Households with hard floors and short carpet want the daily sweeping done while they are out, at a supermarket price. They need a round robot vacuum cleaner that gets under beds and sofas, cleans along skirting boards, crosses door bars and returns to charge. The user empties it, clears hair from it and changes its battery at home. Retailers want three touch keys, and an ultraviolet lamp over the floor that goes out when the robot is lifted.

Dock, remote control and virtual wall exist already. The dock has two contacts, 22 mm apart and 32 mm above the floor, at 24 V; signals are infrared, 38 kHz. A 24 V adapter with a 5.5 x 2.1 mm plug must also charge the robot. It takes the stocked nickel-metal-hydride pack: 14.4 V, 3,500 mAh, 91.3 x 68 x 42.5 mm, 740 g.

The maker moulds and assembles small household appliances. Its largest press closes with 350 tonnes. Assembly is by hand, and it cannot weld plastics.

| Target or limit | Value |
|---|---|
| Yearly volume | 60,000 |
| Works cost | 45 US dollars at most |
| Diameter over hard parts | 360 mm at most |
| Height | 105 mm at most |
| Mass with battery | 3.5 kg at most |
| Width cleaned under the body | 125 mm at least |
| Dust | 0.4 litres, 0.15 kg |
| Power while cleaning | 25 W |
| Running time | 1.5 hours |
| Recharging | 6 hours at most |
| Speed | 0.2 m/s at least |
| Door bar to cross | 5 mm |
| Knock on the front | 90 N |
| Pull when carried | 90 N |
| Use | indoors, dry, 5 to 40 °C, hair and grit |
| Safety | IEC 60335-2-2 |

---

**What the brief asks in numbers**

The pack holds 14.4 × 3.5 = 50 Wh, so 25 W leaves little for suction. I allow 3.0 kg for the robot. With 0.15 kg of dust and all the weight on two drive wheels, each carries 3.15 × 9.81 / 2 = 15.5 N. The hardest drive case is both wheels meeting a 5 mm bar.

**1. Battery ahead of the axle, bin behind**

Two drive wheels near the centre line let the robot turn on the spot; a caster in front is the third support. The pack lies just ahead of the axle and the bin slides out at the rear. The centre of mass is then an estimated 21 mm ahead of the axle, and 15 mm with a full bin. Swapping pack and bin loses: 0.74 kg goes back and about 0.33 kg forward by some 156 mm, which shifts the centre of mass by 0.41 × 156 / 3.0 = 21 mm, onto the axle, and the robot tips back when it starts.

**2. Brushes lift the dirt, air only carries it**

Suction alone would need about 20 m/s through a slit of 155 x 3 mm: 9 litres/s at some 500 Pa, or 4.5 W of air. At 30 % fan and 60 % motor efficiency that takes the whole 25 W. So a bristle roller of 38.6 mm and a rubber beater of 26 mm turn against each other and throw dirt into the bin, and a 4.4 W fan draws air through the filter. The tufts sweep 142 mm.

A motor for each roller would be simpler, but the cost aim decides for one motor and an idler gear. From 7,300 rpm the bristles get 12/44 × 12/28, or 853 rpm, and the beater 1,493.

**3. A brush head that trails and floats**

A fixed head would take weight off the drive wheels on a bar. This one hangs from two trunnions 17 mm ahead of centre and rides on its bristles. It can rise 5.5 degrees, 7.8 mm at its rear edge, and sink 1.2 degrees to follow bristle wear. Ramped skids run 3 mm above the floor.

**4. Wheel motors moved out of the brush's way**

A motor on the axle line would reach inward to x = 66 mm. The head needs about 59 mm beyond its brushed width for gears, bushes and skids, so only some 73 mm would be brushed. I put each motor on the pivot of a swinging arm, ahead of the head; three gear pairs run along the arm to the wheel.

- Ratio: 4 × 4 × 3.6 = 57.6. At 4,000 rpm the 67 mm tyre runs at 0.24 m/s.
- Needed on the bar: 15.5 N × √(33.5² − 28.5²) = 0.27 N m, briefly. Given: 6 mN m × 57.6 × 0.73 = 0.25 N m continuously, 0.9 at the current limit.
- At 0.9 N m the last mesh carries 0.9 / 0.0144 = 62 N on a face of 5.8 mm, about 40 MPa in the acetal pinion. The output gear is glass-filled nylon.
- The 5 mm axle runs in two sintered bushes. The overhung wheel bends it by 15.5 × 10.1 = 157 N mm, or 13 MPa, and 0.9 N m twists its 4.56 mm wheel seat with 48 MPa.

A spring of 11 N on a 33 mm lever presses the tyre down with 7.3 N. That must stay below the estimated 9 N on each wheel, or the robot would stand up on its springs. A lifted wheel drops 24 mm. From 10 mm on it cuts a light gate, which switches off lamp and rollers without the controller.

**5. Reaching the skirting board**

A side brush with three tufts reaches 82 mm from its axis, about 50 mm past the bumper. Its gearbox uses the same pinion and first two gears as the wheel units, so one set of moulds serves three drives. It gives 1.3 mN m × 44.8 × 0.73 = 0.04 N m at 179 rpm, or 0.5 N at the tips.

**6. Knocks and carrying**

The bumper covers the front half and gives 4 mm. Two sprung levers follow it and cut light gates. Its two 6 mm posts then stop in slots of the shell. If one post takes the whole 90 N, it bends by 90 × 5.4 = 486 N mm, 24 MPa in ABS.

The handle folds flush round the control panel. Its polycarbonate necks pass under the panel's edge and see about 15 MPa at 90 N. Its bearings are closed at the top, so a lift does not pull the pins out.

**7. Emptying without tools**

The button moves 3.8 mm and sinks two prongs from behind a rib of the shell. Two side tabs release the tray; filter and frame stay on the fan deck. The fan travels with the bin and is fed by two spring contacts. Its blades hang from one face of the impeller, which therefore dishes toward a roof 0.6 mm away at speed; glass-filled nylon limits that, but by how much has to be worked out.

**8. Leads keyed against harmful swaps**

The main board lies over the battery. Each pin-out has its own plug. The plugs of the 24 V leads have five ways, so they cannot enter the fan's two-way socket and bypass the charger. Fan and rollers still share a plug; swapped, the rollers lose their cut-out, so they need a plug of their own. Each wheel lead lies in a slack loop, because its motor turns with the arm.

**Making**

- Covers, bin and gear housings: injection moulded, mostly ABS, with 1 degree of draft and 0.6 on tall walls. The chassis covers less than 800 cm²; at 0.35 t/cm² it needs 280 tonnes, within the press. The top shell needs one slide, for switch and socket.
- Gears: moulded acetal and nylon. The press seats in output gear and wheel hub are drilled, so that they are straight.
- Axles and caster stem: cold headed. Roller shafts: sawn from square stainless bar, with turned journals.
- Tyres and beater: thermoplastic elastomer moulded over their inserts. Bristle core: polypropylene over its shaft, then drilled for 112 tufts.
- Contacts: stamped and nickel plated. Springs: coiled. Filter, seals, pad and pull tab: die cut. Circuit boards: etched in FR4 and reflowed.
- Bought: five brushed motors, pack, lamp, optical switches, receiver, rocker, socket, bushes, pins, tufts and screws.

**Assembly and service**

1. Build wheel units, gearboxes, rollers, bin, control panel and bumper on the bench.
2. Fit sensors, lamp, gates, levers and side brush drive from above, the caster from below, then the contact leaves.
3. Insert wheel units from below, screw on their covers and hook the springs.
4. Insert the brush head from below and hold its trunnions with two washers. Add rollers and latched frame.
5. Slide in the bin and screw down the main board.
6. Lay the bumper strip with the dock contacts under the chassis, plug in the leads while the top is held above its place, close it, and drive the shell's and the strip's screws.
7. Add battery, door and side brush.

The user reaches the rollers by one latch, the side brush by one screw and the battery by two.

**Check against the brief**

The changes called for above and below are not yet in the model; it still has the side brush's arms and hub at 2.6 and 4 mm above the floor.

- Volume: not shown. Moulded, headed and stamped pieces suit it; press and hand assembly hours have to be worked out.
- Cost: not costed; that must be done before release. One roller motor, shared gears, brushed motors and inner arm cases common to both sides serve it.
- Diameter: met, 327 mm, twice the reach of the dock contacts. Height: met, 92.6 mm over the turret.
- Mass: to be weighed; 3.0 kg is allowed for.
- Cleaned width: met, 142 mm.
- Dust: met; 143 cm² × 28.8 mm, less frame and bevel, is 0.40 litres. Flush with the chassis, the bin would hold 143 cm² × 1 mm = 0.014 litres less and just miss. So its underside runs 10 − 1 = 9 mm above the ground, still clear of a 5 mm bar. The mouth's sill is 11 mm above the floor of the bin, so a full bin can spill when tilted; the mouth needs a flap.
- Power: about 1.7 A × 14.4 V = 24.5 W, to be tested; all motors at rated load would draw (5 + 7.6 + 4.4 + 1.1) / 0.6 = 30 W. If cleaning nears that, fan and rollers must run slower.
- Running time: 3.5 × 0.8 / 1.7 = 1.6 hours, to be tested.
- Recharging: 3.5 × 1.2 / 0.8 = 5.3 hours if a fifth of extra charge fills the pack; to be tested, since 1.4 times would take 6.1 and call for 0.82 A.
- Speed: met, 0.24 m/s.
- Door bar: missed, and to be tested once the side brush clears it. The side brush's arms clear the floor by only 2.6 mm and its hub by 4 mm, so both must ride up. Before release both must be made to clear more than 5 mm; the room above them, where the arms have only 10 − 9.2 = 0.8 mm, and the tufts' pressure on the floor have to be worked out.
- Knock: not shown. ABS yields near 40 MPa, but the 24 MPa leave out the post's sharp root and knocks outside the posts. The root needs a radius, and both have to be worked out.
- Carrying: the necks hold, as polycarbonate yields near 60 MPa; the panel's small screws are to be tested.
- Hair, grit and temperature: to be tested. A flat joint and close gaps are the wheel gears' only seal; a felt ring at each axle has to be worked out.
- Lamp: met when the robot is lifted level, at 10 mm of wheel drop. Tipped up at the front, its wheels stay down at first and don't cut the lamp; a front floor sensor must do so too.
- Dock: met; for 22 and 32 mm, the contacts are 14 mm wide, 23 mm apart and reach from 25.5 to 37.5 mm above the floor. Keys: met, three.
- IEC 60335-2-2: to be tested.

Two more weak spots. After losses the roller motor gives 0.069 N m at the bristle shaft, of which the bristles may take 0.06; little is left for the beater on carpet, so the reduction must be raised. And the flat motor covers carry half of each arm's bearings on two screws, so hard bumps will flex them; they need ribs.

design.py (build123d, millimetres) builds the pieces and their assembly, and ends with product, the parts list, where each made piece names the folder of its shop programs. Its other words: bodies: what moves as one, the first standing still; joins: how the copies of a body hold; joints: a tree, each at 0 in the pose drawn; after: joints that move first; flexible: thin and springy; stops: copies that meet at the end of a range; couples: gears, screws, belts and cables; followers: pushed along until they touch; rolls: how it runs on the floor; springs: their two ends; cables: drawn only; order: each copy with the way it comes from, and how far; show: about six seconds of the product at work; comes_out: pulls right out; along: threaded on before the wire is fixed; bends: pressed aside as the other moves; yearly: how many are made in a year; spec: the ratings, loads, sizes and flows of such a product; turn: leaves its place by turning; drives: what moves each axis; tools: tool points with their payload. Part 1 of 4:

FILE: design.py
"""Round robot vacuum cleaner, 320 mm, 14.4 V. x is its right, y forward, z up; the origin is on the floor under its centre."""

import functools
import math
from collections import namedtuple

from build123d import *


Gear = namedtuple("Gear", "module teeth shift")
Spring = namedtuple("Spring", "wire outer coils free fitted")
Screw = namedtuple("Screw", "d head head_height pilot clear boss")
Roller = namedtuple("Roller", "at d square journal block")
Leaf = namedtuple("Leaf", "t rise slope reach preload")
SIDES = (1, -1)  # right, left


def polar(radius, angle, centre=(0, 0)):
    return centre[0] + radius * math.cos(math.radians(angle)), centre[1] + radius * math.sin(math.radians(angle))


def bearing_to(a, b):
    return math.degrees(math.atan2(b[1] - a[1], b[0] - a[0]))


def centre_distance(a, b):
    return a.module * (a.teeth + b.teeth) / 2


def both(*points):
    """Each point on the right, then on the left."""
    return [(s * x, y) for x, y in points for s in SIDES]


# Mouldings and screws
WALL, SKIN, BUMPER_WALL, FLOOR_T, WELL_WALL, RIB = 2, 3, 2.6, 3, 2.7, 2.4
DRAFT, FINE = 1, 0.6  # degrees; the fine one on tall walls
PLAY, RUN, PIN_RUN = 0.3, 0.25, 0.15  # between covers; a moulded journal in a moulded bore; a moulded bore on steel
BIG = Screw(d=2.9, head=5.5, head_height=2.4, pilot=2.3, clear=3.3, boss=6)
SMALL = Screw(d=2.2, head=4.2, head_height=1.8, pilot=1.75, clear=2.5, boss=4.6)
M3 = Screw(d=3, head=5.6, head_height=2.4, pilot=3, clear=3.3, boss=6)
M2_5 = Screw(d=2.5, head=5, head_height=2.1, pilot=2.5, clear=2.8, boss=5)
M2 = Screw(d=2, head=4.5, head_height=1.25, pilot=2, clear=2.3, boss=4.5)  # countersunk

# Body
RADIUS = 160
Z_UNDER, Z_FLOOR, Z_HEM, Z_CROWN = 10, 12, 17, 83
DOME, SHOULDER = 2250, 10
PAN_FLAT, PAN_RIM, Z_PAN_RIM = 147, 159.2, 14
ROOF_Y, ROOF_R, PILLAR_Y, ROOF_RIBS, WHEEL_ARCH = (-68, -132), 150, (-76, -90), (32, 54, 76, 98), 38  # over the bin and the wheels
PORCH_X, PORCH_Y = 38, -39  # the roof's reach over the brush head
DIMPLES, CASTER_CHANNEL = both((74, 66), (108, -36)), 15
Y_STEP = -1.5  # the side walls end here, and the bumper's half begins
NOSE = (0, -4)  # centre of the front walls, round which the bumper lies when pushed in
NOSE_FLAT, NOSE_WALL, Z_NOSE_BEVEL = 136, 152, 21
FLANGE, FLANGE_X, Z_FLANGE, Z_NOSE = 158.5, 157, 26.3, 28.4
SKIRT, Z_LEDGE = 153.5, 73.5
DECK_FRONT, DECK_CROOK, DECK_CORNER = 115.5, (119.5, 5.2), (RADIUS, -1)
WING_Z, WING_TILT = 77.7, 0.7
WING_FOOT = ((122, 40), (109, -42), (83, -125))
WING_TOP = ((116, 40), (99, -42), (66, -125))
TOWERS, Z_TOWER = both((128, -76)), 58  # the shell's rear screws
WELL_SCREWS, Z_WELL_SCREW = both((38, 74)), 57.6  # its front screws, in the battery well's roof
PORT_ANGLE, PORT_R, PORT_T, Z_ROCKER, Z_JACK = -24, 154.8, 1.5, 41, 59.5  # switch and charging socket, sunk into the right wall

# Control panel and handle; outlines run from the rear centre to the right front
ARCH = (0, -3)
PANEL_R = 108.6
PANEL_EDGE = ((0, -74), (30, -71.5), (79, -39), polar(PANEL_R, 15, ARCH))
WINDOW_EDGE = ((0, -58), (24, -55.5), (61, -19), (71, 47))
WINDOW_R, Z_WINDOW, WINDOW_T = 88.2, 80.6, 2
Z_WELL = 72.3
SCOOP_AT, SCOOP_SIZE = (0, 90), (38, 22, 6.4)
FLUTES, FLUTE_R, FLUTE_RISE = ((78.5, 12, 80.5), (74, -8, 80.6), (68.5, -27, 80.7), (61, -44, 80.8)), 6.5, 2.4  # inner ends, and their floors
KEYS = ((-28, -34), (0, -44), (28, -34))
KEY_PAD = (12, 6.4)  # 8 high when free, and drawn squeezed
LIGHTS, Z_LIGHT_TUBE = both((4, 30), (12, 30)), 64.6  # four lamps that shine through the tinted window
PANEL_SCREWS = both((96, 31), (32, -65))
TOUCH_SCREWS, Z_TOUCH = both((36, -16)), 71
HANDLE_R, HANDLE_W, HANDLE_X = 99.4, 17.6, 84
HANDLE_END = (HANDLE_X, ARCH[1] + math.sqrt(HANDLE_R**2 - HANDLE_X**2))
HANDLE_Y, HANDLE_Z, HANDLE_PIN = 29, 74.5, 4.4  # pivot under the surround
NECK_W, NECK_IN, NECK_OUT, SPOKE = 5.4, 12.3, 20.3, 3.5
NECK_SLOT, CHEEK_T = NECK_W / 2 + 0.4, 2.4

# Bumper
BUMPER_R, Z_BUMPER, BUMPER_CROWN, BUMPER_SHOULDER = 162.3, 26, 84.4, 13
BUMPER_IN, BUMPER_END, BUMPER_CROOK, BUMPER_TRAVEL = 124, (BUMPER_R, 4.4), (123.5, 10.4), 4
BUMPER_POSTS, BUMPER_POST_D, BUMPER_SWAY, BOSS_ROOM = both((72, 112)), 6, 0.8, 4.3
STRIP_IN, STRIP_FRONT, STRIP_T, STRIP_SCREW_R = 153, 160.6, 2, 157.6
STRIP_RELIEFS = ((154.5, 0, 72), (156, 34, 40), (157, 52, 72))  # radius of its inner edge, from y, to y
DOCK_ANGLES = (86, 94)  # the dock contacts
STRIP_ANGLES = (9, 171, 37, 143, 50, 130)
TURRET_AT, TURRET_D, Z_TURRET, Z_LENS_TOP, Z_CAP_TOP = (0, 144.5), 19, 84.5, 90, 92.6
TURRET_LEAD = (0, TURRET_AT[1] - 3)
MOUND_R, MOUND_TOP, MOUND_DOME = 17, 84, 85
GROOVE_ROUND = 2
PANE_Y, PANE_Z, PANE_H, PANE_SENSOR = (34, 87), 58, 8.4, (147.4, 47)
PANE_R = BUMPER_R - (PANE_Z - Z_BUMPER) * math.tan(math.radians(FINE))
LEVER_AT, LEVER_ANGLE, LEVER_TIP, Z_LEVER, LEVER_H = (40, 112), 26, 6, 33, 6
LEVER_AHEAD, LEVER_ASIDE = polar(math.hypot(*LEVER_AT), bearing_to((0, 0), LEVER_AT) - LEVER_ANGLE)
LEVER_L = math.sqrt((BUMPER_R - BUMPER_WALL - LEVER_TIP / 2 - 0.1)**2 - LEVER_ASIDE**2) - LEVER_AHEAD  # its tip touches the bumper
LEVER_SPRING_AT, LEVER_FLAG_AT, LEVER_GATE, BLADE_GAP, Z_GATE, LEVER_SWING = 15, 30, 18, 1.2, 26, 7.3
BUMPER_SPRING = Spring(wire=0.45, outer=5.5, coils=8, free=21, fitted=14)

# Drive wheels
WHEEL_D, WHEEL_W, RIM_D, RIM_WALL, TREAD_BLOCKS = 67, 19, 53, 2.8, 26
WHEEL_Y, WHEEL_Z, PIVOT_Z = -6, WHEEL_D / 2, 30
WHEEL_PINION, FIRST_WHEEL = Gear(0.5, 12, 0.35), Gear(0.5, 48, -0.35)
FIRST_PINION, SECOND_WHEEL = Gear(0.6, 11, 0.4), Gear(0.6, 44, -0.4)
SECOND_PINION, OUTPUT_WHEEL = Gear(0.8, 10, 0.4), Gear(0.8, 36, -0.4)
FIRST_AT = centre_distance(WHEEL_PINION, FIRST_WHEEL)
SECOND_AT = FIRST_AT + centre_distance(FIRST_PINION, SECOND_WHEEL)
ARM_L = SECOND_AT + centre_distance(SECOND_PINION, OUTPUT_WHEEL)
ARM_RISE = math.degrees(math.asin((WHEEL_Z - PIVOT_Z) / ARM_L))
PIVOT_Y = WHEEL_Y + ARM_L * math.cos(math.radians(ARM_RISE))
ARM_X, ARM_W, ARM_NOSE, ARM_TAIL = 104.2, 17.6, 15, 18.5
ARM_FLARE = math.degrees(math.asin((ARM_TAIL - ARM_NOSE) / ARM_L))
ARM_SCREWS = ((-11, 0), (39.5, 14.8), (39.5, -14.8))
PLANES, FACES, HUB_ENDS = (2.5, 5.7, 9.3), (5.3, 8.7, 15.1), (2.4, 15.2)  # where the three meshes begin and end, from the arm's inner face
GEAR_PIN, PIN_FLOOR, SLEEVE_D, STUB_D = 2, 0.7, 28.8, 8
BUSH_IN, BUSH_OUT, BUSH_L, BUSH_AT = 5, 8, 4, (1.4, 15.6)
GEAR_BORE, HUB_BORE, KNURL_GRIP = 5.9, 4.5, 0.06
AXLE_STEPS = ((5, 1.6), (GEAR_BORE + KNURL_GRIP, 5.8), (5, 15.2), (HUB_BORE + KNURL_GRIP, 21.6))  # diameter, from
AXLE_END, HUB_FLOOR, WHEEL_AT = 33, 33.2, 18.2
HUB_FACE = WHEEL_AT + WHEEL_W - 1
WHEEL_MOTOR_D, WHEEL_MOTOR_L, WHEEL_MOTOR_SHAFT = 24.4, 30.8, 2  # 370 can
CAN_BOSS, CAN_HOLES = 6.4, [(0, s * 8.5) for s in SIDES]  # the face of each 24 mm can
VANE_R, VANE_ANGLE = (28.8, 32.5), 68  # on the lug; it cuts the drop gate from 10 mm of drop on
LUG = ((0.4, 26.5), (4, 28.8), *(polar(r, VANE_ANGLE) for r in VANE_R), (4.3, 32.8), (-5.5, 38), (-10.7, 35), (-11.3, 8))
LUG_STEM = ((-3.5, 29.3), (-6.4, 30.4), (-6.6, 37.1), (-10.5, 34.9), (-11.1, 8))
PEG_AT, PEG_D, SPRING_X = (-6.5, 33.8), 4.4, 116
PEG_END = SPRING_X - ARM_X - 3.6
BARB_W, BARB_T, BARB_Y = 2.4, 1.5, (1.7, 3.4)  # at the peg's end, from and to above its axis; it keeps the spring's hook on
WHEEL_SPRING = Spring(wire=0.7, outer=6.2, coils=58, free=51, fitted=84.8)  # lengths inside its hooks
PEG_Y, PEG_Z = polar(math.hypot(*PEG_AT), 180 - bearing_to((0, 0), PEG_AT) - ARM_RISE, (PIVOT_Y, PIVOT_Z))
POST_Y = PEG_Y + PEG_D - WHEEL_SPRING.fitted
ARM_WELL, WHEEL_WELL = (103.4, 124.5, -25.4, 59.6), (118.4, 143, -44.5, 31.7)
TUNNEL_X, TUNNEL_Y, BRIDGE_Y = 60, 28, (26, 33)
LUG_OPENING = ((SPRING_X, BRIDGE_Y[1], 1.5), (ARM_WELL[1] - 0.6, BRIDGE_Y[1], 1.5), (ARM_WELL[1] - 0.6, ARM_WELL[3] - 0.6), (110, ARM_WELL[3] - 0.6),
               (110, 46), (SPRING_X, 40))  # in the deck, narrow where the lug's heel strikes the bridge
Z_DECK = PIVOT_Z + ARM_NOSE / math.cos(math.radians(ARM_RISE + ARM_FLARE)) + (PIVOT_Y - BRIDGE_Y[0]) * math.tan(math.radians(ARM_RISE + ARM_FLARE))
COVER_X, COVER_Y, COVER_NOTCH, COVER_CREASE = (48, 126.7), (10, 60.6), 42.5, 133
COVER_SCREWS, CUP_D, Z_CUP = ((54, 16), (121, 65.6)), 9, 14.6
ARM_DROP = 28  # here the lug's heel meets the deck's bridge, just before the arm would reach the cover's edge
GATE_SIZE, GATE_SLOT, GATE_EAR, DROP_GATE = (13, 6, 9), 5, 9.5, (ARM_X + ARM_W - WALL / 2, 29)
GATE_PEG, GATE_PEG_D = -4.5, 1.5

# Caster, side brush, battery, floor sensors, lamp
CASTER_AT, CASTER_WELL, CASTER_CUP, Z_CASTER_ROOF = (0, 115), 49.6, 46.6, 34
ROLLER_D, ROLLER_W, TRAIL, ROLLER_PIN = 22, 20, 11.5, 3
STEM_D, STEM_Z, COLLAR_Z, CLIP_Z = 5, (25, 45.5), (32, 33), 43.1
BRUSH_AT, BRUSH_HUB, BRUSH_ARM, BRUSH_TIP, BRUSH_ANGLE = (103, 79), 25, 25, 82, -5
Z_BRUSH, TUFT_D, TUFT_ROOT, TUFT_DROOP = (4, 9.2), 2.5, (16, 7.4), 13  # free, the tips would hang 7 below the floor
BRUSH_WHEEL = Gear(0.8, 28, -0.4)  # behind the wheel unit's pinion and first two gears
BRUSH_SECOND_AT = polar(centre_distance(SECOND_PINION, BRUSH_WHEEL), -135)
BRUSH_FIRST_AT = polar(centre_distance(FIRST_PINION, SECOND_WHEEL), 145, BRUSH_SECOND_AT)
BRUSH_MOTOR_AT = polar(centre_distance(WHEEL_PINION, FIRST_WHEEL), -150, BRUSH_FIRST_AT)
Z_BRUSH_DRIVE, BRUSH_EARS, BRUSH_JOURNAL, BRUSH_SQUARE, Z_SQUARE = 24, ((16.2, 0), (-39.5, 10), (-11, -29.5)), 8, 5, (8, 13.2)
BRUSH_MOTOR_D, BRUSH_MOTOR_L = 24.4, 12.3  # flat can
BRUSH_MOTOR_FACE = Pos(*BRUSH_MOTOR_AT) * Rot(0, 0, bearing_to(BRUSH_MOTOR_AT, BRUSH_FIRST_AT))
PACK, PACK_Y, Z_PACK_ROOF = (91.3, 68, 42.5), 51.1, 56  # twelve sub-C cells
PACK_POLES, POLE_SIZE, POLE_T, Z_PACK_LEAF = (12, 0, -12), (9, 10), 0.2, 41.5  # plus, thermistor and minus on its front
PACK_KEY_X, PACK_KEY, Z_PACK_KEY = 23, (3, 2.5), 30  # a rib of the well, in a groove between two cells at the pack's rear
PULL_TAB, PULL_TAB_Y = (60, 18, 0.5), 32
DOOR_X, DOOR_Y, DOOR_SCREWS, DOOR_TABS, DOOR_SLOTS = 47.6, (15, 88.3), both((52.5, 70.3)), (41, 46.8), (47.5, 54.3, 61.1)
DOOR_ARROW = (38.3, 43, 2.5)  # base, tip, half width
SENSOR_SIZE, SENSOR_DEEP, Z_SENSOR = (22, 8), 8, 17
FLOOR_SENSORS = [((s * x, y), 90 + s * angle) for x, y, angle in ((49.5, 128, 69), (133.5, 48.2, 10)) for s in SIDES]
SENSOR_BOARD, SENSOR_PADS, SENSOR_FLANGE, SENSOR_EYE = (24, 10, 1.2), 8.3, 1.5, 5
LAMP_AT, LAMP_SIZE, LAMP_EARS, Z_LAMP = (-82, 81), (30, 24, 8), 19, 14
BOARD_X, BOARD_Y, Z_BOARD, BOARD_T = 60, (14, 96), 61, 1.6
BOARD_SCREWS = both((38, 32))

# Brush head
BAY_X, BAY_FRONT, MOUTH_X, HEAD_X, HEAD_REAR = 101.4, 9.5, 79.5, 100.7, -64.5
HEAD_PIVOT, HEAD_LIFT, HEAD_DROP = (17, 20), 5.5, 1.2  # it trails from two trunnions and rides on its bristles; its rear edge can rise 8 and sink 1.7
HEAD_ARM_X, TRUNNION_D, TRUNNION_END, KEEPERS = (66, 69), 5, 76.5, both((80, HEAD_PIVOT[0]))
Z_KEEPER = HEAD_PIVOT[1] + (TRUNNION_D + RUN) / 2
EAR_X, EAR_Y, Z_EAR, LIFT_STOP_X = 104.5, (-63.5, -57.5), 38.6, 20  # its lower and upper stops
BRISTLE = Roller(at=(-42, 19), d=38.6, square=3, journal=2.5, block=12)  # the head's weight presses its tips on the floor, and follows their wear by 1.2
BEATER = Roller(at=(-8.3, 13.5), d=26, square=5, journal=4.5, block=10)  # neither roller fits the other's seat
ROLLERS, CORE_D = (BRISTLE, BEATER), 14
ROLLER_X, SHAFT_X, BLOCK_X, CHANNEL_X = (-77.5, 72.5), (-85.5, 73, 86), (73.3, 79.5, 87.5), 97  # measured toward the left
TUFT_ROWS, TUFTS_IN_ROW, TUFT_PITCH, WAVE_ANGLE, WAVE_LENGTH = 4, 28, 5, 45, 96
ROLLER_TUFT_D, ROLLER_TUFT_TIP, TUFT_SEAT = 1.8, 3.8, 2.75
Z_HOOD, HOOD_FRONT, Z_HOOD_FRONT, Z_HOOD_LOW, HOOD_R = 10.2, 7.2, 15, 30.5, 23.5
CASE_LUGS = ((2, 37.5), (-52, 50.5))  # y and z of the gear case's two feet
CASE_LUG_X, CASE_LUG_T, CASE_DEEP, CASE_WALL = 72, 2.6, 16.8, 1.6
SHOE = ((-60.5, 10, 2.4), (-52, 12.6, 8), (-9, 13, 8.4), (4.8, 12.2, 2.4))  # y, z and inner radius of the skids' corners: 3 above the floor, with a ramp at each end
ROLLER_PINION, CLUSTER_WHEEL = Gear(0.8, 12, 0.35), Gear(0.8, 44, -0.35)
CLUSTER_PINION, BRISTLE_WHEEL, IDLER_WHEEL, BEATER_WHEEL = Gear(0.8, 12, 0.35), Gear(0.8, 28, -0.35), Gear(0.8, 24, -0.35), Gear(0.8, 16, 0.35)
BEATER_IN_CASE = (BEATER.at[0] - BRISTLE.at[0], BEATER.at[1] - BRISTLE.at[1])  # the case's origin is the bristle roller's axis
CLUSTER_AT = polar(centre_distance(CLUSTER_PINION, BRISTLE_WHEEL), 51)
ROLLER_MOTOR_AT = polar(centre_distance(ROLLER_PINION, CLUSTER_WHEEL), 45, CLUSTER_AT)
IDLER_SPAN = (centre_distance(CLUSTER_PINION, IDLER_WHEEL), math.dist(CLUSTER_AT, BEATER_IN_CASE), centre_distance(IDLER_WHEEL, BEATER_WHEEL))
IDLER_AT = polar(IDLER_SPAN[0], bearing_to(CLUSTER_AT, BEATER_IN_CASE)
                 + math.degrees(math.acos((IDLER_SPAN[0]**2 + IDLER_SPAN[1]**2 - IDLER_SPAN[2]**2) / (2 * IDLER_SPAN[0] * IDLER_SPAN[1]))), CLUSTER_AT)
CASE_SCREWS = ((-14.5, -7.5), (37.5, 12), (2, 33))
INNER_MESH, OUTER_MESH, GEAR_JOURNAL, IDLER_STUB, CLUSTER_PIN = (5.8, 11.3), (11.7, 16.3), 11, 4.4, 3
ROLLER_MOTOR_D, ROLLER_MOTOR_L, ROLLER_MOTOR_HOLES, ROLLER_MOTOR_SHAFT = 27.7, 38, 16, 2.3  # 385 can
Z_FRAME, FRAME_FRONT, FRAME_NOTCHES = 3, 8.8, (20, 38)
FRAME_TABS, Z_FRAME_TAB, FRAME_TAB_L = ((5.2, 7.2), (-61, -58.8)), (11, 13.5), 2.4  # they hook into the gear case
LATCH_X, LATCH_Y, LATCH_W, LATCH_GRIP, Z_LATCH, FINGER = (84.5, 86.5), -24.7, 10, 0.8, (4, 8.4, 32), 14  # on the left; z of its tip, catch and root
LIP_T, Z_LIP = 1, (1.5, 8)  # the rubber lip behind the rollers, which reaches the floor when the head has sunk

# Contacts
LEAF_W, LEAF_FOOT, LEAF_HEEL, LEAF_TIP, LEAF_TIP_SLOPE, LEAF_BEND = 7, 4, 7.6, 3, 60, 1
PACK_LEAF, FAN_LEAF = Leaf(t=0.3, rise=11.2, slope=40, reach=16, preload=10), Leaf(t=0.25, rise=14, slope=60, reach=14.55, preload=12)
LEAF_X, Z_FAN_LEAF = 30, 63.5
PACK_LEAVES = [(x, PACK_Y + PACK[1] / 2 + POLE_T + PACK_LEAF.reach) for x in PACK_POLES]
PLATE_W, PLATE_T, PLATE_REACH, PLATE_TAIL, PLATE_H = 14, 0.5, 5.6, 3.5, 12

# Dust bin
BIN_X, BIN_FRONT, Z_BIN, BIN_TRAVEL = 113, -67, 67, 100
TRAY_X, TRAY_R, TRAY_REAR, RAIL_END, Z_MOUTH = 110.4, 157, -148.3, -100, (22, 37.5)
TRAY_T, Z_TRAY, Z_FILTER, FILTER_T, FILTER_SQUEEZE, Z_FAN_DECK, DECK_T = 2.2, 9, 40, 1, 0.3, 43.5, 1.8  # 0.4 litres under the filter
TAB_Y, TAB_ARM, TAB_W, Z_TAB, TAB_GRIP, TAB_NICHE = -93, (1.5, 14), 13.4, (28, 39), 0.7, 6  # the tray's two press tabs
FAN_LEAVES = both((LEAF_X, BIN_FRONT + PLATE_T + 0.1 + FAN_LEAF.reach))
BIN_SCREWS = both((103.5, -74), (54, -140))
FAN_AT, IMPELLER_D, BLADES, Z_IMPELLER, INLET_D = (0, -105.5), 60, 7, (45.9, 52.4), 34
SPOKES = (12, 32, 62, 90, 118, 148, 168)
FILTER_PEGS, FILTER_PEG_D = both(polar(70, -SPOKES[0], FAN_AT)), 3
VOLUTE, VOLUTE_TONGUE, VOLUTE_MOUTH = (31.2, 32.2, 33.3, 36.5, 40), -8, -145  # it opens out clockwise from its tongue
Z_VOLUTE, VOLUTE_SCREWS = 53, ((-37, -115), (46, -100), (-16, -141.5))
FAN_MOTOR_D, FAN_MOTOR_L, FAN_MOTOR_SHAFT = 24.4, 18, 2  # flat can
IMPELLER_GRIP, BLADE_FILLET = 0.03, 0.7  # on the knurled shaft; at the roots of blades and hub
Z_FAN_PLATE = 59
TONGUE_AT, TONGUE_R, RIDGE_X, RIDGE_FRONT, Z_RIDGE = (0, -136), 19.5, 19, -85, 74.8
BUTTON_AT, BUTTON_SIZE, Z_BUTTON = (0, -136.5), (26, 28.6), (69, 71, 75.6)
BUTTON_PIVOT, BUTTON_BAR, BUTTON_SWING, BUTTON_CHEEK_X, BUTTON_POST_H = (-89.5, 70), 3, 4.6, (9.8, 12), 9
BUTTON_TRAVEL = (BUTTON_PIVOT[0] - BUTTON_AT[1]) * math.sin(math.radians(BUTTON_SWING))
PRONG_X, PRONG_Y, Z_PRONG, Z_CATCH = (12.3, 16.5), (-113.1, -108), 76.5, 75
CATCH_LEAN, CATCH_GAP = 12, 0.15  # the catch's face points at the pivot, so that a pull neither lifts nor sinks it
BUTTON_SPRING = Spring(wire=0.6, outer=9.6, coils=8, free=32, fitted=Z_BUTTON[2] - Z_VOLUTE - DECK_T)
SEAL_OUTLINE, SEAL_OPENING, SEAL_T = (-84, 84, 18, 42.5), (-78, 78, *Z_MOUTH), 3.6  # soft open-cell polyurethane, with its adhesive and a slippery film on its face
GRILLE_X, GRILLE_TOP, GRILLE_NOTCH = 44, 63.7, (29, 60.7)
SLOT_X, SLOT_Z, SLOT_PITCH, SLOT_H, SLOTS = (2.2, 34), 23.8, 3.75, 1.8, 8


# Sketches

def rect(x0, x1, y0, y1, corner=0):
    with BuildSketch() as sketch:
        with Locations(((x0 + x1) / 2, (y0 + y1) / 2)):
            Rectangle(abs(x1 - x0), abs(y1 - y0))
        if corner:
            fillet(sketch.vertices(), corner)
    return sketch.sketch


def square(side):
    return rect(-side / 2, side / 2, -side / 2, side / 2)


def discs(d, *centres):
    with BuildSketch() as sketch:
        with Locations(*(centres or [(0, 0)])):
            Circle(d / 2)
    return sketch.sketch


def oval(length, width, at=(0, 0), angle=0):
    with BuildSketch() as sketch:
        with Locations(at):
            SlotOverall(length, width, rotation=angle)
    return sketch.sketch


def polygon(*points):
    """An outline through points (x, y); (x, y, r) rounds that corner."""
    with BuildSketch() as sketch:
        with BuildLine():
            Polyline(*(p[:2] for p in points), close=True)
        make_face()
        for p in points:
            if len(p) > 2:
                fillet(sketch.vertices().sort_by_distance((*p[:2], 0))[0], p[2])
    return sketch.sketch


def hull(*circles):
    """The outline stretched round circles (x, y, r), given anticlockwise."""
    pairs = list(zip(circles, circles[1:] + circles[:1]))
    normals = [bearing_to(a, b) - math.degrees(math.acos((a[2] - b[2]) / math.dist(a[:2], b[:2]))) for a, b in pairs]
    with BuildSketch() as sketch:
        with BuildLine():
            for (a, b), before, after in zip(pairs, normals[-1:] + normals, normals):
                ThreePointArc(polar(a[2], before, a), polar(a[2], before + (after - before) % 360 / 2, a), polar(a[2], after, a))
                Line(polar(a[2], after, a), polar(b[2], after, b))
        make_face()
    return sketch.sketch


def grown(outline, by):
    if not by:
        return outline
    with BuildSketch() as sketch:
        add(outline)
        offset(amount=by, kind=Kind.INTERSECTION)
    return sketch.sketch


def shield(edge, front):
    """A symmetric outline of tangent arcs through edge, which runs on straight to y = front."""
    with BuildSketch() as sketch:
        with BuildLine():
            heading = Vector(1, 0)
            for a, b in zip(edge, edge[1:]):
                heading = TangentArc(a, b, tangent=heading) % 1
            corner = Vector(edge[-1]) + heading * ((front - edge[-1][1]) / heading.Y)
            Polyline(edge[-1], corner, (0, front))
            mirror(about=Plane.YZ)
        make_face()
    return sketch.sketch


def teeth(gear, backlash=0.07):
    """An involute gear of 20 degrees, with a tooth on +x."""
    pressure, pitch = math.radians(20), gear.module * gear.teeth / 2
    base, tip, root = pitch * math.cos(pressure), pitch + gear.module * (1 + gear.shift), pitch - gear.module * (1.25 - gear.shift)
    involute = lambda angle: math.tan(angle) - angle
    thickness = gear.module * (math.pi / 2 + 2 * gear.shift * math.tan(pressure)) - backlash
    half = lambda r: math.degrees(thickness / (2 * pitch) + involute(pressure) - involute(math.acos(min(1, base / r))))
    foot, step, edges = max(base, root + 0.2 * gear.module), 360 / gear.teeth, []
    for k in range(gear.teeth):
        rise, fall = ([polar(r, k * step + way * half(r)) for r in (root, foot, (foot + tip) / 2, tip)] for way in (-1, 1))
        edges += [Edge.make_line(*rise[:2]), Edge.make_three_point_arc(*rise[1:]), Edge.make_line(rise[3], fall[3]), Edge.make_three_point_arc(*fall[:0:-1]),
                  Edge.make_line(fall[1], fall[0]), Edge.make_line(fall[0], polar(root, (k + 1) * step - half(root)))]
    return Sketch([Face(Wire(edges))])


def fan_of_bristles(start, length, root, spread, count):
    """A flat tuft along +x: bristles that part halfway out."""
    points = [(start, -root / 2)]
    for k in range(count):
        across, width = spread * (k / (count - 1) - 0.5), 0.3
        reach = math.sqrt(length**2 - (abs(across) + width)**2)
        points += [(reach, across - width), (reach, across + width)]
        if k < count - 1:
            points.append((start + 0.4 * (length - start), (0.4 * spread + 0.6 * root) * ((k + 1) / count - 0.5)))
    return polygon(*points, (start, root / 2))


# Bodies and features

def drafted(sketch, z0, z1, angle=DRAFT):
    """A sketch raised from z0 to z1; it narrows on the way by the draft angle."""
    way = 1 if z1 > z0 else -1
    bodies = []
    for face in sketch.faces():
        with BuildPart() as body:
            extrude(Pos(0, 0, z0) * face, abs(z1 - z0), dir=(0, 0, way))
            if angle:
                draft([f for f in body.faces() if abs(f.normal_at().Z) < 0.5], Plane((0, 0, z0), z_dir=(0, 0, way)), angle)
        bodies.append(body.solid())
    return Part(bodies)


def along_x(sketch, x0, x1, angle=0):
    """A sketch in y and z, drawn along x."""
    return Plane.YZ.location * drafted(sketch, x0, x1, angle)


def along_y(sketch, y0, y1, angle=0):
    """A sketch in x and z, drawn along y."""
    return Plane.XZ.location * drafted(sketch, -y0, -y1, angle)


def spun(section, at=(0, 0), seam=90):
    """A section in radius and z, turned about an upright axis."""
    with BuildPart() as body:
        revolve(Plane.XZ.location * section, Axis.Z)
    return Pos(*at) * Rot(0, 0, seam) * body.part


def pad(sketch, z0, z1, angle=DRAFT):
    add(drafted(sketch, z0, z1, angle))


def pocket(sketch, z0, z1, angle=DRAFT):
    add(drafted(sketch, z0, z1, angle), mode=Mode.SUBTRACT)


def remove(*bodies):
    add([solid for body in bodies for solid in body.solids()], mode=Mode.SUBTRACT)


def holes(d, centres, z0, z1):
    pocket(discs(d, *centres), z0, z1, 0)


def pilots(screw, centres, mouth, depth):
    """Cored holes for tapping screws, with a lead-in; depth is signed."""
    way = math.copysign(1, depth)
    section = polygon((0, mouth), (screw.d / 2, mouth), (screw.pilot / 2, mouth + 0.4 * way), (screw.pilot / 2 - 0.009 * abs(depth), mouth + depth), (0, mouth + depth))
    add([spun(section, at) for at in centres], mode=Mode.SUBTRACT)


def bosses(screw, centres, root, top, depth):
    """Screw bosses that grow from root to top."""
    pad(discs(screw.boss, *centres), top, root, -FINE if abs(top - root) > 17 else -DRAFT)
    pilots(screw, centres, top, math.copysign(depth, root - top))


def round_groove(part, inside):
    """Rounds the upper edges of the walls that face the groove between deck and bumper."""
    walls = [f for f in part.faces() if abs(f.normal_at().Z) < 0.05 and f.bounding_box().min.Z < 30 and inside(f)]
    fillet([e for f in walls for e in f.edges() if e.bounding_box().min.Z > 60], GROOVE_ROUND)


def gripping_bore(d, floor, mouth, at=(0, 0), cored=False):
    """A straight bore for a press fit, with a lead-in at its mouth; cored, it is the smaller, drafted hole that is drilled out afterwards."""
    way, r = math.copysign(1, mouth - floor), d / 2
    wall = [(r - 0.35, floor), (r - 0.15, mouth - 0.6 * way)] if cored else [(r, floor), (r, mouth - 0.4 * way)]
    add(spun(polygon((0, floor), *wall, (r + 0.3, mouth), (0, mouth)), at), mode=Mode.SUBTRACT)


def motor_seat(face, thickness):
    """The pilot hole and the countersinks for a flat motor that lies on z = 0 of face."""
    r, sunk = M2.clear / 2, M2.head / 2
    section = polygon((0, 0), (r, 0), (r, thickness - sunk + r), (sunk, thickness), (0, thickness))
    remove(face * drafted(discs(CAN_BOSS + 0.2), 0, thickness, 0), *(face * spun(section, at) for at in CAN_HOLES))


def crown_section(radius, z0, top, shoulder, dome=DOME, bottom=0):
    """Half a drum: a drafted wall of that radius at z0, a round shoulder, a domed top."""
    wall = lambda z: radius - (z - z0) * math.tan(math.radians(FINE))
    height = lambda r: top - dome + math.sqrt(dome**2 - r**2)
    rim = wall(height(wall(height(radius))))
    with BuildSketch() as sketch:
        with BuildLine():
            Polyline((0, top), (0, bottom), (wall(bottom), bottom), (rim, height(rim)))
            ThreePointArc((rim, height(rim)), (rim / 2, height(rim / 2)), (0, top))
        make_face()
        fillet(sketch.vertices().sort_by_distance((rim, height(rim), 0))[0], shoulder)
    return sketch.sketch


@functools.cache
def skin(inset=0, seam=90):
    """The body's outside, or a surface so far inside it."""
    return spun(crown_section(RADIUS - inset, Z_HEM, Z_CROWN - inset, SHOULDER - inset, DOME - inset, 0 if inset else Z_HEM), seam=seam)


def ellipsoid(at, sizes):
    """Round about x, and then squeezed in z."""
    with BuildPart() as body:
        with BuildSketch():
            Ellipse(sizes[0], sizes[1])
            split(bisect_by=Plane.XZ)
        revolve(axis=Axis.X)
    return Pos(*at) * (Rot(-90, 0, 0) * body.part).transform_geometry(Matrix([[1, 0, 0, 0], [0, 1, 0, 0], [0, 0, sizes[2] / sizes[1], 0]]))


# Top shell, control panel and handle

def deck_plan(inset=0):
    """The raised deck: the rear half and the arch that reaches into the bumper."""
    far = polar(50, bearing_to(DECK_CROOK, DECK_CORNER), DECK_CORNER)
    with BuildSketch() as sketch:
        with BuildLine():
            ThreePointArc(DECK_CROOK, (0, DECK_FRONT), (-DECK_CROOK[0], DECK_CROOK[1]))
            Polyline(DECK_CROOK, far, (far[0], -200), (-far[0], -200), (-far[0], far[1]), (-DECK_CROOK[0], DECK_CROOK[1]))
        make_face()
        fillet(sketch.vertices().group_by(Axis.Y)[-1], 8)
    return grown(sketch.sketch, -inset)


def nose_drum(inset=0):
    """The low front of the shell, which the bumper hides."""
    foot, top = SKIRT - inset, SKIRT - inset - 0.5
    drum = spun(polygon((0, Z_NOSE), (foot, Z_NOSE), (top, Z_LEDGE - inset, 5 - inset), (0, Z_LEDGE - inset)) if not inset else
                polygon((0, 0), (foot + 0.3, 0), (top, Z_LEDGE - inset, 5 - inset), (0, Z_LEDGE - inset)), NOSE, -90)
    return drum & drafted(rect(-200, 200, -2 - 4 * inset, 200), 0, 90, 0)


def wing(side, drop=0):
    """What is taken off the dome beside the panel: a flat wing outside a slanted crease that fades toward the rear."""
    sections = []
    for line, height, out in ((WING_FOOT, 0, 180), (WING_TOP, 3.2, 182), (WING_TOP, 12, 184)):
        crease = [(side * x, y, height) for x, y in line]
        sections.append(Wire([Edge.make_three_point_arc(*crease), *Wire.make_polygon([crease[-1], (side * out, crease[-1][1], height), (side * out, crease[0][1], height), crease[0]], close=False).edges()]))
    return Pos(0, 0, WING_Z - drop) * Rot(-WING_TILT, 0, 0) * Solid.make_loft(sections, ruled=True)


@functools.cache
def panel_plan(grow=0):
    """The surround and the folded handle together."""
    corner = PANEL_EDGE[-1]
    with BuildSketch() as sketch:
        with BuildLine():
            heading = Vector(1, 0)
            for a, b in zip(PANEL_EDGE, PANEL_EDGE[1:]):
                heading = TangentArc(a, b, tangent=heading) % 1
            mirror(about=Plane.YZ)
            ThreePointArc(corner, polar(PANEL_R, 90, ARCH), (-corner[0], corner[1]))
        make_face()
    return grown(sketch.sketch, grow)


def tongue_plan(grow=0):
    return hull((*TONGUE_AT, TONGUE_R + grow), (0, -175, TONGUE_R + 10 + grow))


def bin_section(grow=0, bottom=0):
    """The bin as seen from behind."""
    half = lambda z: BIN_X + grow - (z - Z_HEM) * math.tan(math.radians(FINE))
    top = Z_BIN + grow
    return polygon((-half(bottom), bottom), (half(bottom), bottom), (half(top), top, 3.5 + grow), (-half(top), top, 3.5 + grow))


def port_place(z):
    """On the floor of the recess in the right wall, with z pointing out of it."""
    return Rot(0, 0, PORT_ANGLE) * Location(Plane((PORT_R, 0, z), x_dir=(0, 0, 1), z_dir=(1, 0, 0)))


def port_openings():
    """The recess, with the cut-outs for a 21 x 15 rocker switch and an M8 socket."""
    recess = port_place(Z_ROCKER) * drafted(rect(-11.2, Z_JACK - Z_ROCKER + 6, -8.2, 8.2, 1.5), 0, 40, -DRAFT)
    rocker = port_place(Z_ROCKER) * drafted(rect(-9.6, 9.6, -6.45, 6.45), -PORT_T, 1, 0)
    return recess + rocker + port_place(Z_JACK) * drafted(discs(8.2), -PORT_T, 1, 0)


def lever_place(side):
    """A bumper arm's pivot; x runs along the arm and -y toward the rear."""
    return Location(Plane((side * LEVER_AT[0], LEVER_AT[1], Z_LEVER), x_dir=(*polar(1, 90 - side * (90 - LEVER_ANGLE)), 0), z_dir=(0, 0, side)))


def skirt_notches():
    """Ways through the shell's front skirt for the bumper arms, the wall sensors and the dock wires."""
    return [body for s in SIDES for body in (drafted(rect(s * 66, s * 90, 112, 140), 0, Z_LEVER + 4), drafted(rect(s * 133, s * 160, 28, 62), 0, Z_LEDGE + 1))] + \
           [drafted(rect(-16, 16, 140, 160), 0, Z_NOSE + 3)]


def shell_room(inset):
    room = (skin(inset) & drafted(deck_plan(inset), 0, 90, FINE)) - wing(1, inset) - wing(-1, inset) + nose_drum(min(inset, WALL))
    return room - drafted(panel_plan(inset), Z_WELL - min(inset, WALL), 90, -DRAFT)


def catch_face(z):
    """The y of the prongs' rear face at a height."""
    return PRONG_Y[0] + (z - Z_CATCH) * math.tan(math.radians(CATCH_LEAN))


def make_top_shell():
    with BuildPart() as shell:
        add(skin() & drafted(deck_plan(), 0, 90, FINE))
        remove(wing(1), wing(-1))
        round_groove(shell, lambda wall: wall.bounding_box().min.Y > -3)
        add(nose_drum())
        remove(shell_room(SKIN))
        add(drafted(Rot(0, 0, PORT_ANGLE) * rect(PORT_R - PORT_T, RADIUS, -10, 10), Z_ROCKER - 13, 73, 0) & skin(1))
        pocket(panel_plan(0.1), Z_WELL, 90, -DRAFT)
        pocket(polygon((-58, 44, 8), (-58, -20), (-26, -55), (26, -55), (58, -20), (58, 44, 8)), 60, 80, 0)  # under the window
        # the bin's opening, its catch, and the ribs that stand on the chassis's roof
        remove(along_y(bin_section(0.5), -100, -170))
        pocket(tongue_plan(0.5), Z_BIN - 1, 90)
        face = PRONG_Y[0] - CATCH_GAP
        add(along_x(polygon((face - WALL, Z_CATCH), (face, Z_CATCH), (catch_face(78.6) - CATCH_GAP, 78.6), (face - WALL - 0.1, 78.6)), -20, 20))
        for s in SIDES:
            for x in (43, 65, 87):
                pad(rect(s * (x - 0.8), s * (x + 0.8), -115, -78), 77.6, Z_BIN + WELL_WALL + 0.5, FINE)
            pad(rect(s * 40, s * 42, 79, 96), Z_WELL, HANDLE_Z)  # the folded handle lies on these
            pocket(rect(s * (HANDLE_X - NECK_SLOT), s * (HANDLE_X + NECK_SLOT), HANDLE_Y - SPOKE - 0.6, HANDLE_Y + NECK_OUT + 0.7), 60, 75, 0)
        bosses(BIG, WELL_SCREWS, Z_WELL - 1, Z_BOARD + BOARD_T, 8.6)
        bosses(BIG, TOWERS, 76.6, Z_TOWER, 16)
        holes(SMALL.clear, PANEL_SCREWS, 60, 75)
        # slots that guide and stop the bumper, and the way for the turret's lead
        for x, y in BUMPER_POSTS:
            pocket(oval(BUMPER_POST_D + BUMPER_TRAVEL + 0.1, BUMPER_POST_D + 0.1, (x, y - BUMPER_TRAVEL / 2), 90) +
                   rect(x - BUMPER_POST_D / 2 - 0.25, x + BUMPER_POST_D / 2 + 0.25, y - BUMPER_TRAVEL - 1, y + 1), 60, Z_LEDGE + 1, 0)
        pocket(oval(22, 7, (0, 133), 90), 60, Z_LEDGE + 1, 0)
        remove(*skirt_notches(), port_openings())
    return shell.part


def handle_plan(grow=0, ends=0):
    """The arch with its round ends; ends widens these further."""
    angle, half = bearing_to(ARCH, HANDLE_END), HANDLE_W / 2 + grow
    with BuildSketch() as sketch:
        with BuildLine() as path:
            CenterArc(ARCH, HANDLE_R, angle, 180 - 2 * angle)
        SlotArc(path.edge(), 2 * half)
        if ends:
            with Locations(*both((HANDLE_END[0] + 0.5, HANDLE_END[1] - ends + 0.5))):
                Circle(half + 0.6)
    return sketch.sketch


def neck_slab(side):
    return drafted(rect(side * (HANDLE_X - NECK_W / 2), side * (HANDLE_X + NECK_W / 2), 0, 80), HANDLE_Z, 50, FINE)


def make_handle():
    """The arch turns on two swan necks, whose pins lie under the surround."""
    with BuildSketch() as neck:
        with Locations((HANDLE_Y, HANDLE_Z)):
            Circle(NECK_OUT)
            Circle(NECK_IN, mode=Mode.SUBTRACT)
            add(polygon((-SPOKE, 0), (0.25 - SPOKE, -25), (25, -25), (25, 0)), mode=Mode.INTERSECT)
            add(polygon((-SPOKE, 0), (0.15 - SPOKE, -15), (SPOKE + 0.15, -15), (SPOKE, 0)))
            Circle(SPOKE)
    with BuildPart() as handle:
        add(drafted(handle_plan(), HANDLE_Z, 85) & skin())
        fillet(max(handle.faces().filter_by(GeomType.SPHERE), key=lambda f: f.area).edges(), 1.2)
        pocket(handle_plan(-WALL), HANDLE_Z, 78.3)
        for s in SIDES:
            add(along_x(neck.sketch, 0, s * 100) & neck_slab(s))
            pad(rect(s * (HANDLE_X - NECK_W / 2), s * (HANDLE_X + NECK_W / 2), HANDLE_Y + NECK_IN + 1, HANDLE_Y + NECK_OUT), HANDLE_Z, 79, -FINE)
            add(along_x(discs(HANDLE_PIN, (HANDLE_Y, HANDLE_Z)), s * (HANDLE_X - NECK_SLOT - CHEEK_T - 0.6), s * (HANDLE_X + NECK_SLOT + CHEEK_T + 0.6)))
    return handle.part


def surround_crown(drop=0):
    """The surround's slope, from the deck's level at its edge up to the ridge round the window."""
    edge, ridge = grown(shield(PANEL_EDGE, 112), 1.5).face(), shield(WINDOW_EDGE, 96).face()
    with BuildPart() as body:
        loft([Pos(0, 0, 60) * edge, Pos(0, 0, 80.9 - drop) * Rot(-0.6, 0, 0) * edge, Pos(0, 0, 83.3 - drop) * Rot(-1.2, 0, 0) * ridge], ruled=True)
    return body.part


def scoop(grow=0):
    """The finger scoop behind the handle."""
    return ellipsoid((*SCOOP_AT, Z_WINDOW + 0.3), [size + grow for size in SCOOP_SIZE])


def flutes(grow=0):
    """Four grooves a side, which fade toward the surround's edge."""
    r = FLUTE_R + grow
    flute = spun(polygon((0, -r), (r, -r, r - 0.01), (r, 32), (0, 32)), seam=180)
    return [Pos(s * (x + 3), y, z + FLUTE_R) * Rot(0, 0, 90 - 90 * s) * Rot(0, 90 - FLUTE_RISE, 0) * flute for x, y, z in FLUTES for s in SIDES]


def window_plan(grow=0):
    with BuildSketch() as sketch:
        add(grown(shield(WINDOW_EDGE, 100), grow))
        with Locations(ARCH):
            Circle(WINDOW_R + grow, mode=Mode.INTERSECT)
        with BuildLine():
            ThreePointArc((-45, 90), (0, 66.6 + grow), (45, 90))
            Line((-45, 90), (45, 90))
        make_face(mode=Mode.SUBTRACT)
    return sketch.sketch


def surround_room(inset):
    room = drafted(panel_plan(-0.2 - inset), Z_WELL - 1, 90, FINE) & surround_crown(1.3 * inset)
    room -= drafted(grown(shield(WINDOW_EDGE, 100), inset + 0.5), Z_WINDOW - WINDOW_T - inset, 90, -DRAFT)
    room -= drafted(grown(shield(WINDOW_EDGE, 100), 0.3 + 0.4 * inset), Z_WINDOW - 0.7 * inset, Z_WINDOW + 3, -64)
    return room - drafted(handle_plan(0.8 + inset * 0.8, 2.4) + (rect(-110, 110, HANDLE_END[1] - 5.1 - inset * 0.8, 120) - discs(2 * (WINDOW_R + 1.65 - inset * 0.8), ARCH)), 70, 90, -FINE)


def neck_notch(side):
    """The raised handle's spoke lies against its roof."""
    return drafted(rect(side * (HANDLE_X - NECK_SLOT), side * (HANDLE_X + NECK_SLOT), HANDLE_Y, 44), 70, HANDLE_Z + SPOKE + 0.1)


def make_surround():
    seat = Z_WINDOW - WINDOW_T
    with BuildPart() as surround:
        add(drafted(panel_plan(-0.2), Z_WELL, 90, FINE) & surround_crown())
        pocket(handle_plan(0.7, 2.4) + (rect(-120, 120, HANDLE_END[1] - 5, 120) - discs(2 * (WINDOW_R + 1.75), ARCH)), Z_WELL - 1, 90, -FINE)
        remove(surround_room(WALL) - scoop(WALL) - flutes(1.7))
        pocket(grown(shield(WINDOW_EDGE, 100), 0.3), Z_WINDOW, Z_WINDOW + 4, -64)
        pocket(window_plan(0.15), seat, 90, -DRAFT)
        remove(scoop())
        remove(*flutes())
        # bearings and stop for the handle
        for s in SIDES:
            for way in SIDES:
                pad(rect(s * (HANDLE_X + way * NECK_SLOT), s * (HANDLE_X + way * (NECK_SLOT + CHEEK_T)), HANDLE_Y - 14, HANDLE_Y + 9.2), 79.6, Z_WELL)
            pad(rect(s * (HANDLE_X + NECK_SLOT + 1), s * PANEL_SCREWS[0][0], HANDLE_Y + 3, HANDLE_Y + 5.4), 79.6, Z_WELL)
            remove(along_x(hull((HANDLE_Y, HANDLE_Z, HANDLE_PIN / 2 + 0.12), (HANDLE_Y, 65, HANDLE_PIN / 2 + 0.3)), s * (HANDLE_X - NECK_SLOT - CHEEK_T - 1), s * (HANDLE_X + NECK_SLOT + CHEEK_T + 1)))
            remove(neck_notch(s))
        bosses(SMALL, PANEL_SCREWS, 80.5, Z_WELL, 6.6)
        bosses(SMALL, TOUCH_SCREWS, seat - 0.5, Z_TOUCH + BOARD_T, seat - Z_TOUCH - BOARD_T)
        holes(14, KEYS, 70, 80)
        pad(discs(6, *LIGHTS), Z_LIGHT_TUBE, seat - 1, -DRAFT)
        pocket(discs(3.6, *LIGHTS), Z_LIGHT_TUBE, seat, -DRAFT)
    return surround.part


def make_window():
    with BuildPart() as window:
        pad(window_plan(), 0, WINDOW_T)
    return window.part


# Bumper

@functools.cache
def bumper_skin(inset=0):
    return spun(crown_section(BUMPER_R - inset, Z_BUMPER, BUMPER_CROWN - inset, BUMPER_SHOULDER - inset, DOME - inset, 0 if inset else Z_BUMPER), seam=-90)


def bumper_plan(grow=0):
    """What lies ahead of the groove between deck and bumper."""
    far = polar(50, bearing_to(BUMPER_CROOK, BUMPER_END), BUMPER_END)
    with BuildSketch() as sketch:
        with BuildLine():
            ThreePointArc(BUMPER_CROOK, (0, BUMPER_IN), (-BUMPER_CROOK[0], BUMPER_CROOK[1]))
            Polyline(BUMPER_CROOK, far, (far[0], 200), (-far[0], 200), (-far[0], far[1]), (-BUMPER_CROOK[0], BUMPER_CROOK[1]))
        make_face()
        fillet([v for v in sketch.vertices() if abs(v.X) < 130], 5)
    return grown(sketch.sketch, grow)


def turret_mound(inset=0):
    """A nose that stands out of the shoulder and fades into the top behind."""
    with BuildPart() as mound:
        with Locations((*TURRET_AT, MOUND_TOP - MOUND_DOME)):
            Sphere(MOUND_DOME - inset, rotation=(90, 0, 0))
        add(drafted(hull((*TURRET_AT, MOUND_R - inset), (0, 122, 29 - inset)), 68, 90, 1.5), mode=Mode.INTERSECT)
        fillet(mound.faces().filter_by(GeomType.SPHERE)[0].edges(), 3.2 - inset)
    return mound.part


def pane_outline(grow=0):
    return oval(PANE_Y[1] - PANE_Y[0] + 2 * grow, PANE_H + 2 * grow, (sum(PANE_Y) / 2, PANE_Z))


def pane_opening(side):
    return along_x(pane_outline(0.2), side * 130, side * 200, -FINE)


def strip_screws():
    return [polar(STRIP_SCREW_R, angle) for angle in STRIP_ANGLES + DOCK_ANGLES]

def make_bumper():
    lip = Z_LEDGE + 0.2
    with BuildPart() as bumper:
        add(bumper_skin())
        # the crease that climbs over the shoulder toward the turret
        below_crease = spun(crown_section(BUMPER_R + 0.25, Z_BUMPER, BUMPER_CROWN - 0.6, BUMPER_SHOULDER + 1.6), seam=-90)
        remove(drafted(discs(340), 55, 90, 0) - below_crease - drafted(discs(2 * 165, (0, -19)), 50, 95, 0))
        add(turret_mound())
        add(drafted(bumper_plan(0.5), 0, 95, FINE), mode=Mode.INTERSECT)
        round_groove(bumper, lambda wall: math.hypot(wall.center().X, wall.center().Y) < 150)
        room = (bumper_skin(BUMPER_WALL) + turret_mound(BUMPER_WALL)) & drafted(bumper_plan(0.5 - BUMPER_WALL), 0, 95, FINE)
        remove(room, bumper_skin(BUMPER_WALL) & drafted(discs(400), 0, lip, 0))
        pad(discs(TURRET_D + 0.4, TURRET_AT), 81, Z_TURRET)
        pocket(discs(15.1, TURRET_AT), 75, 90, -FINE)
        # guide posts and the bosses for the strip
        pad(discs(BUMPER_POST_D, *BUMPER_POSTS), 68, 79.5, -FINE)
        pocket(discs(3, *BUMPER_POSTS), 68, 78)
        columns = [Rot(0, 0, angle) * oval(SMALL.boss + 6, SMALL.boss, (STRIP_SCREW_R + 3, 0)) for angle in STRIP_ANGLES + DOCK_ANGLES]
        add(drafted(Sketch() + columns, Z_BUMPER, 80, -FINE) & bumper_skin(1))
        pilots(SMALL, strip_screws(), Z_BUMPER, 9)
        remove(*map(pane_opening, SIDES))
    return bumper.part


def make_bumper_strip():
    """It runs under the chassis's flange, and clamps the dock contacts' feet against two bosses of the bumper."""
    with BuildPart() as strip:
        with BuildSketch():
            with BuildLine():
                corner = (BUMPER_R - 0.2, BUMPER_END[1] + 0.3)
                ThreePointArc(corner, (0, STRIP_FRONT), (-corner[0], corner[1]))
                Line(corner, (-corner[0], corner[1]))
            make_face()
            Circle(STRIP_IN, mode=Mode.SUBTRACT)
        extrude(amount=-STRIP_T)
        for radius, y0, y1 in STRIP_RELIEFS:
            pocket(discs(2 * radius) & rect(-170, 170, y0, y1), 0, -STRIP_T, 0)
        for angle in DOCK_ANGLES:
            pocket(Rot(0, 0, angle) * rect(STRIP_IN - 1, BUMPER_R, -PLATE_W / 2 - 0.2, PLATE_W / 2 + 0.2), -PLATE_T, 1, -DRAFT)
        holes(SMALL.clear, strip_screws(), -5, 5)
    return strip.part


def pane_ring(r0, r1):
    """A layer of the bumper's wall, measured inward from its outside at the panes' height."""
    return spun(rect(PANE_R - r1, PANE_R - r0, 40, 70), seam=180)


def make_side_window():
    """The right pane, which turned over is the left one. A socket on its back takes a wall sensor."""
    x, y = PANE_SENSOR
    with BuildPart() as pane:
        add(along_x(pane_outline(0.15), 132, 165, FINE) & pane_ring(0, BUMPER_WALL + 0.5))
        add(along_x(pane_outline(2), 128, 165, FINE) & pane_ring(BUMPER_WALL + 0.08, BUMPER_WALL + 1.4))
        socket = along_x(oval(SENSOR_SIZE[0] + 2.6, SENSOR_SIZE[1] + 2.6, (y, PANE_Z)), x - SENSOR_DEEP, 170, -FINE)
        add(socket & pane_ring(BUMPER_WALL + 0.6, 40))
        remove(along_x(oval(SENSOR_SIZE[0] + 0.1, SENSOR_SIZE[1] + 0.1, (y, PANE_Z)), x - SENSOR_DEEP, 170, FINE) & pane_ring(BUMPER_WALL + 0.85, 40))
        remove(along_x(pane_outline(-1.2) - rect(0, y + 14, 0, 100), 128, 165, FINE) & pane_ring(1.6, 40))
    return pane.part


def make_turret_lens():
    """Its hollow cone throws light from all round down onto the receiver."""
    top, r = Z_LENS_TOP - Z_TURRET, TURRET_D / 2
    with BuildPart() as lens:
        add(spun(polygon((0, -0.4), (5.9, 3.6), (6.05, -4), (7.35, -4), (7.5, 0), (r, 0), (r - 0.1, top), (6.5, top), (6.48, top - 0.6), (5.4, top - 0.6), (0, 1.2))))
    return lens.part


def make_turret_cap():
    height = Z_CAP_TOP - Z_LENS_TOP
    with BuildPart() as cap:
        pad(discs(TURRET_D + 0.6), 0, height)
        fillet(cap.edges().sort_by(Axis.Z)[-1], 0.8)
        pad(discs(12.8) - discs(10.8), 0, -0.5, 0)
    return cap.part


def make_bumper_arm():
    """A sprung lever whose tip follows the bumper and whose blade cuts a light gate."""
    half = LEVER_H / 2
    body = discs(9) + rect(0, LEVER_L, -1.5, 1.5) + discs(LEVER_TIP, (LEVER_L, 0)) + rect(LEVER_FLAG_AT + 0.4, LEVER_FLAG_AT + 2, BLADE_GAP - LEVER_GATE, 0)
    with BuildPart() as arm:
        for way in SIDES:
            pad(body, 0, way * half)
        add(along_y(discs(3.8, (LEVER_SPRING_AT, 0)), 0, -4.5, 3))
        holes(5 + RUN, [(0, 0)], -5, 5)
        holes(2.6, [(LEVER_L, 0)], -5, 5)
    return arm.part


# Chassis and its covers

def rear_pan(inset=0, top=Z_HEM, under=Z_UNDER):
    """The underside behind the bumper: flat, with a shallow bevel to the rim."""
    if inset:
        return spun(polygon((0, Z_UNDER + FLOOR_T), (PAN_FLAT - 0.3, Z_UNDER + FLOOR_T), (PAN_RIM - 2.6, Z_PAN_RIM + FLOOR_T - 0.9), (PAN_RIM - 2.5, top), (0, top)))
    return spun(polygon((0, under), (PAN_FLAT, under), (PAN_RIM - 0.1, Z_PAN_RIM), (PAN_RIM, Z_HEM), *([(PAN_RIM, top)] * (top > Z_HEM)), (0, top)))


def nose_pan(inset=0, top=Z_NOSE):
    """The underside within the bumper: a steep bevel, a wall, and the flange that the bumper's strip runs under."""
    if inset:
        return spun(polygon((0, Z_UNDER + FLOOR_T), (NOSE_FLAT - 0.6, Z_UNDER + FLOOR_T), (NOSE_WALL - inset - 0.2, Z_NOSE_BEVEL + 1.6), (NOSE_WALL - inset, top), (0, top)), NOSE, -90)
    return spun(polygon((0, Z_UNDER), (NOSE_FLAT, Z_UNDER), (NOSE_WALL - 0.1, Z_NOSE_BEVEL), (NOSE_WALL, Z_FLANGE), (FLANGE, Z_FLANGE), (FLANGE, top), (0, top)), NOSE, -90)


def pan(inset=0, top=None):
    ahead = drafted(rect(-200, 200, Y_STEP, 200), 0, 100, 0)
    return (rear_pan(inset, top or Z_HEM) - ahead) + (nose_pan(inset, top or Z_NOSE) & ahead)


def cover_plan(side, grow=0):
    (x0, x1), (y0, y1), (ear_x, ear_y) = COVER_X, COVER_Y, COVER_SCREWS[1]
    ear = x1 - ear_x
    corners = ((x0, y0), (ARM_WELL[0], y0), (ARM_WELL[0], COVER_NOTCH), (x1, COVER_NOTCH), (x1, ear_y + ear, ear - 0.4), (ear_x - ear, ear_y + ear, ear - 0.4), (ear_x - ear, y1), (x0, y1))
    return grown(polygon(*((side * x, *rest) for x, *rest in corners)), grow)


def door_plan(grow=0):
    (y0, y1), (ear_x, ear_y) = DOOR_Y, DOOR_SCREWS[0]
    return grown(polygon((-DOOR_X, y0), (DOOR_X, y0), (DOOR_X, y1, 10), (-DOOR_X, y1, 10)), grow) + oval(2 * ear_x + 12.4 + 2 * grow, 12.4 + 2 * grow, (0, ear_y))


def pack_plan(grow=0):
    length, width, _ = PACK
    return rect(-length / 2 - grow, length / 2 + grow, PACK_Y - width / 2 - grow, PACK_Y + width / 2 + grow, 11 + grow)


def wheel_well(side, grow=0):
    (ax0, ax1, ay0, ay1), (wx0, wx1, wy0, wy1) = ARM_WELL, WHEEL_WELL
    corners = ((ax0, ay0), (wx0, ay0), (wx0, wy0), (wx1, wy0), (wx1, wy1), (ax1, wy1), (ax1, ay1), (ax0, ay1))
    return grown(polygon(*((side * x, y) for x, y in corners)), grow)


def saddle(d):
    """A seat for the wheel arm's pivot, open downward."""
    return hull((PIVOT_Y, PIVOT_Z, d / 2 + 0.12), (PIVOT_Y, -10, d / 2 + 0.6))


def on_lever(side, along, behind):
    """A place on the floor beside a bumper arm."""
    return tuple((lever_place(side) * Pos(along, -behind, 0)).position)[:2]


def lever_plan(side, sketch):
    """A sketch given beside the right bumper arm, in the plan of either side."""
    return Pos(0, 0, -Z_LEVER) * lever_place(side) * sketch


def sensor_dishes(grow=0):
    """Shallow dishes in the bevel round the front sensors and the side brush."""
    return [oval(38 + 2 * grow, 24 + 2 * grow, at, angle) for at, angle in FLOOR_SENSORS[:2]] + [discs(38 + 2 * grow, BRUSH_AT)]


def pack_key(grow=0):
    (width, depth), rear = PACK_KEY, PACK_Y - PACK[1] / 2
    return rect(PACK_KEY_X - width / 2 - grow, PACK_KEY_X + width / 2 + grow, rear - 3, rear + depth + grow)
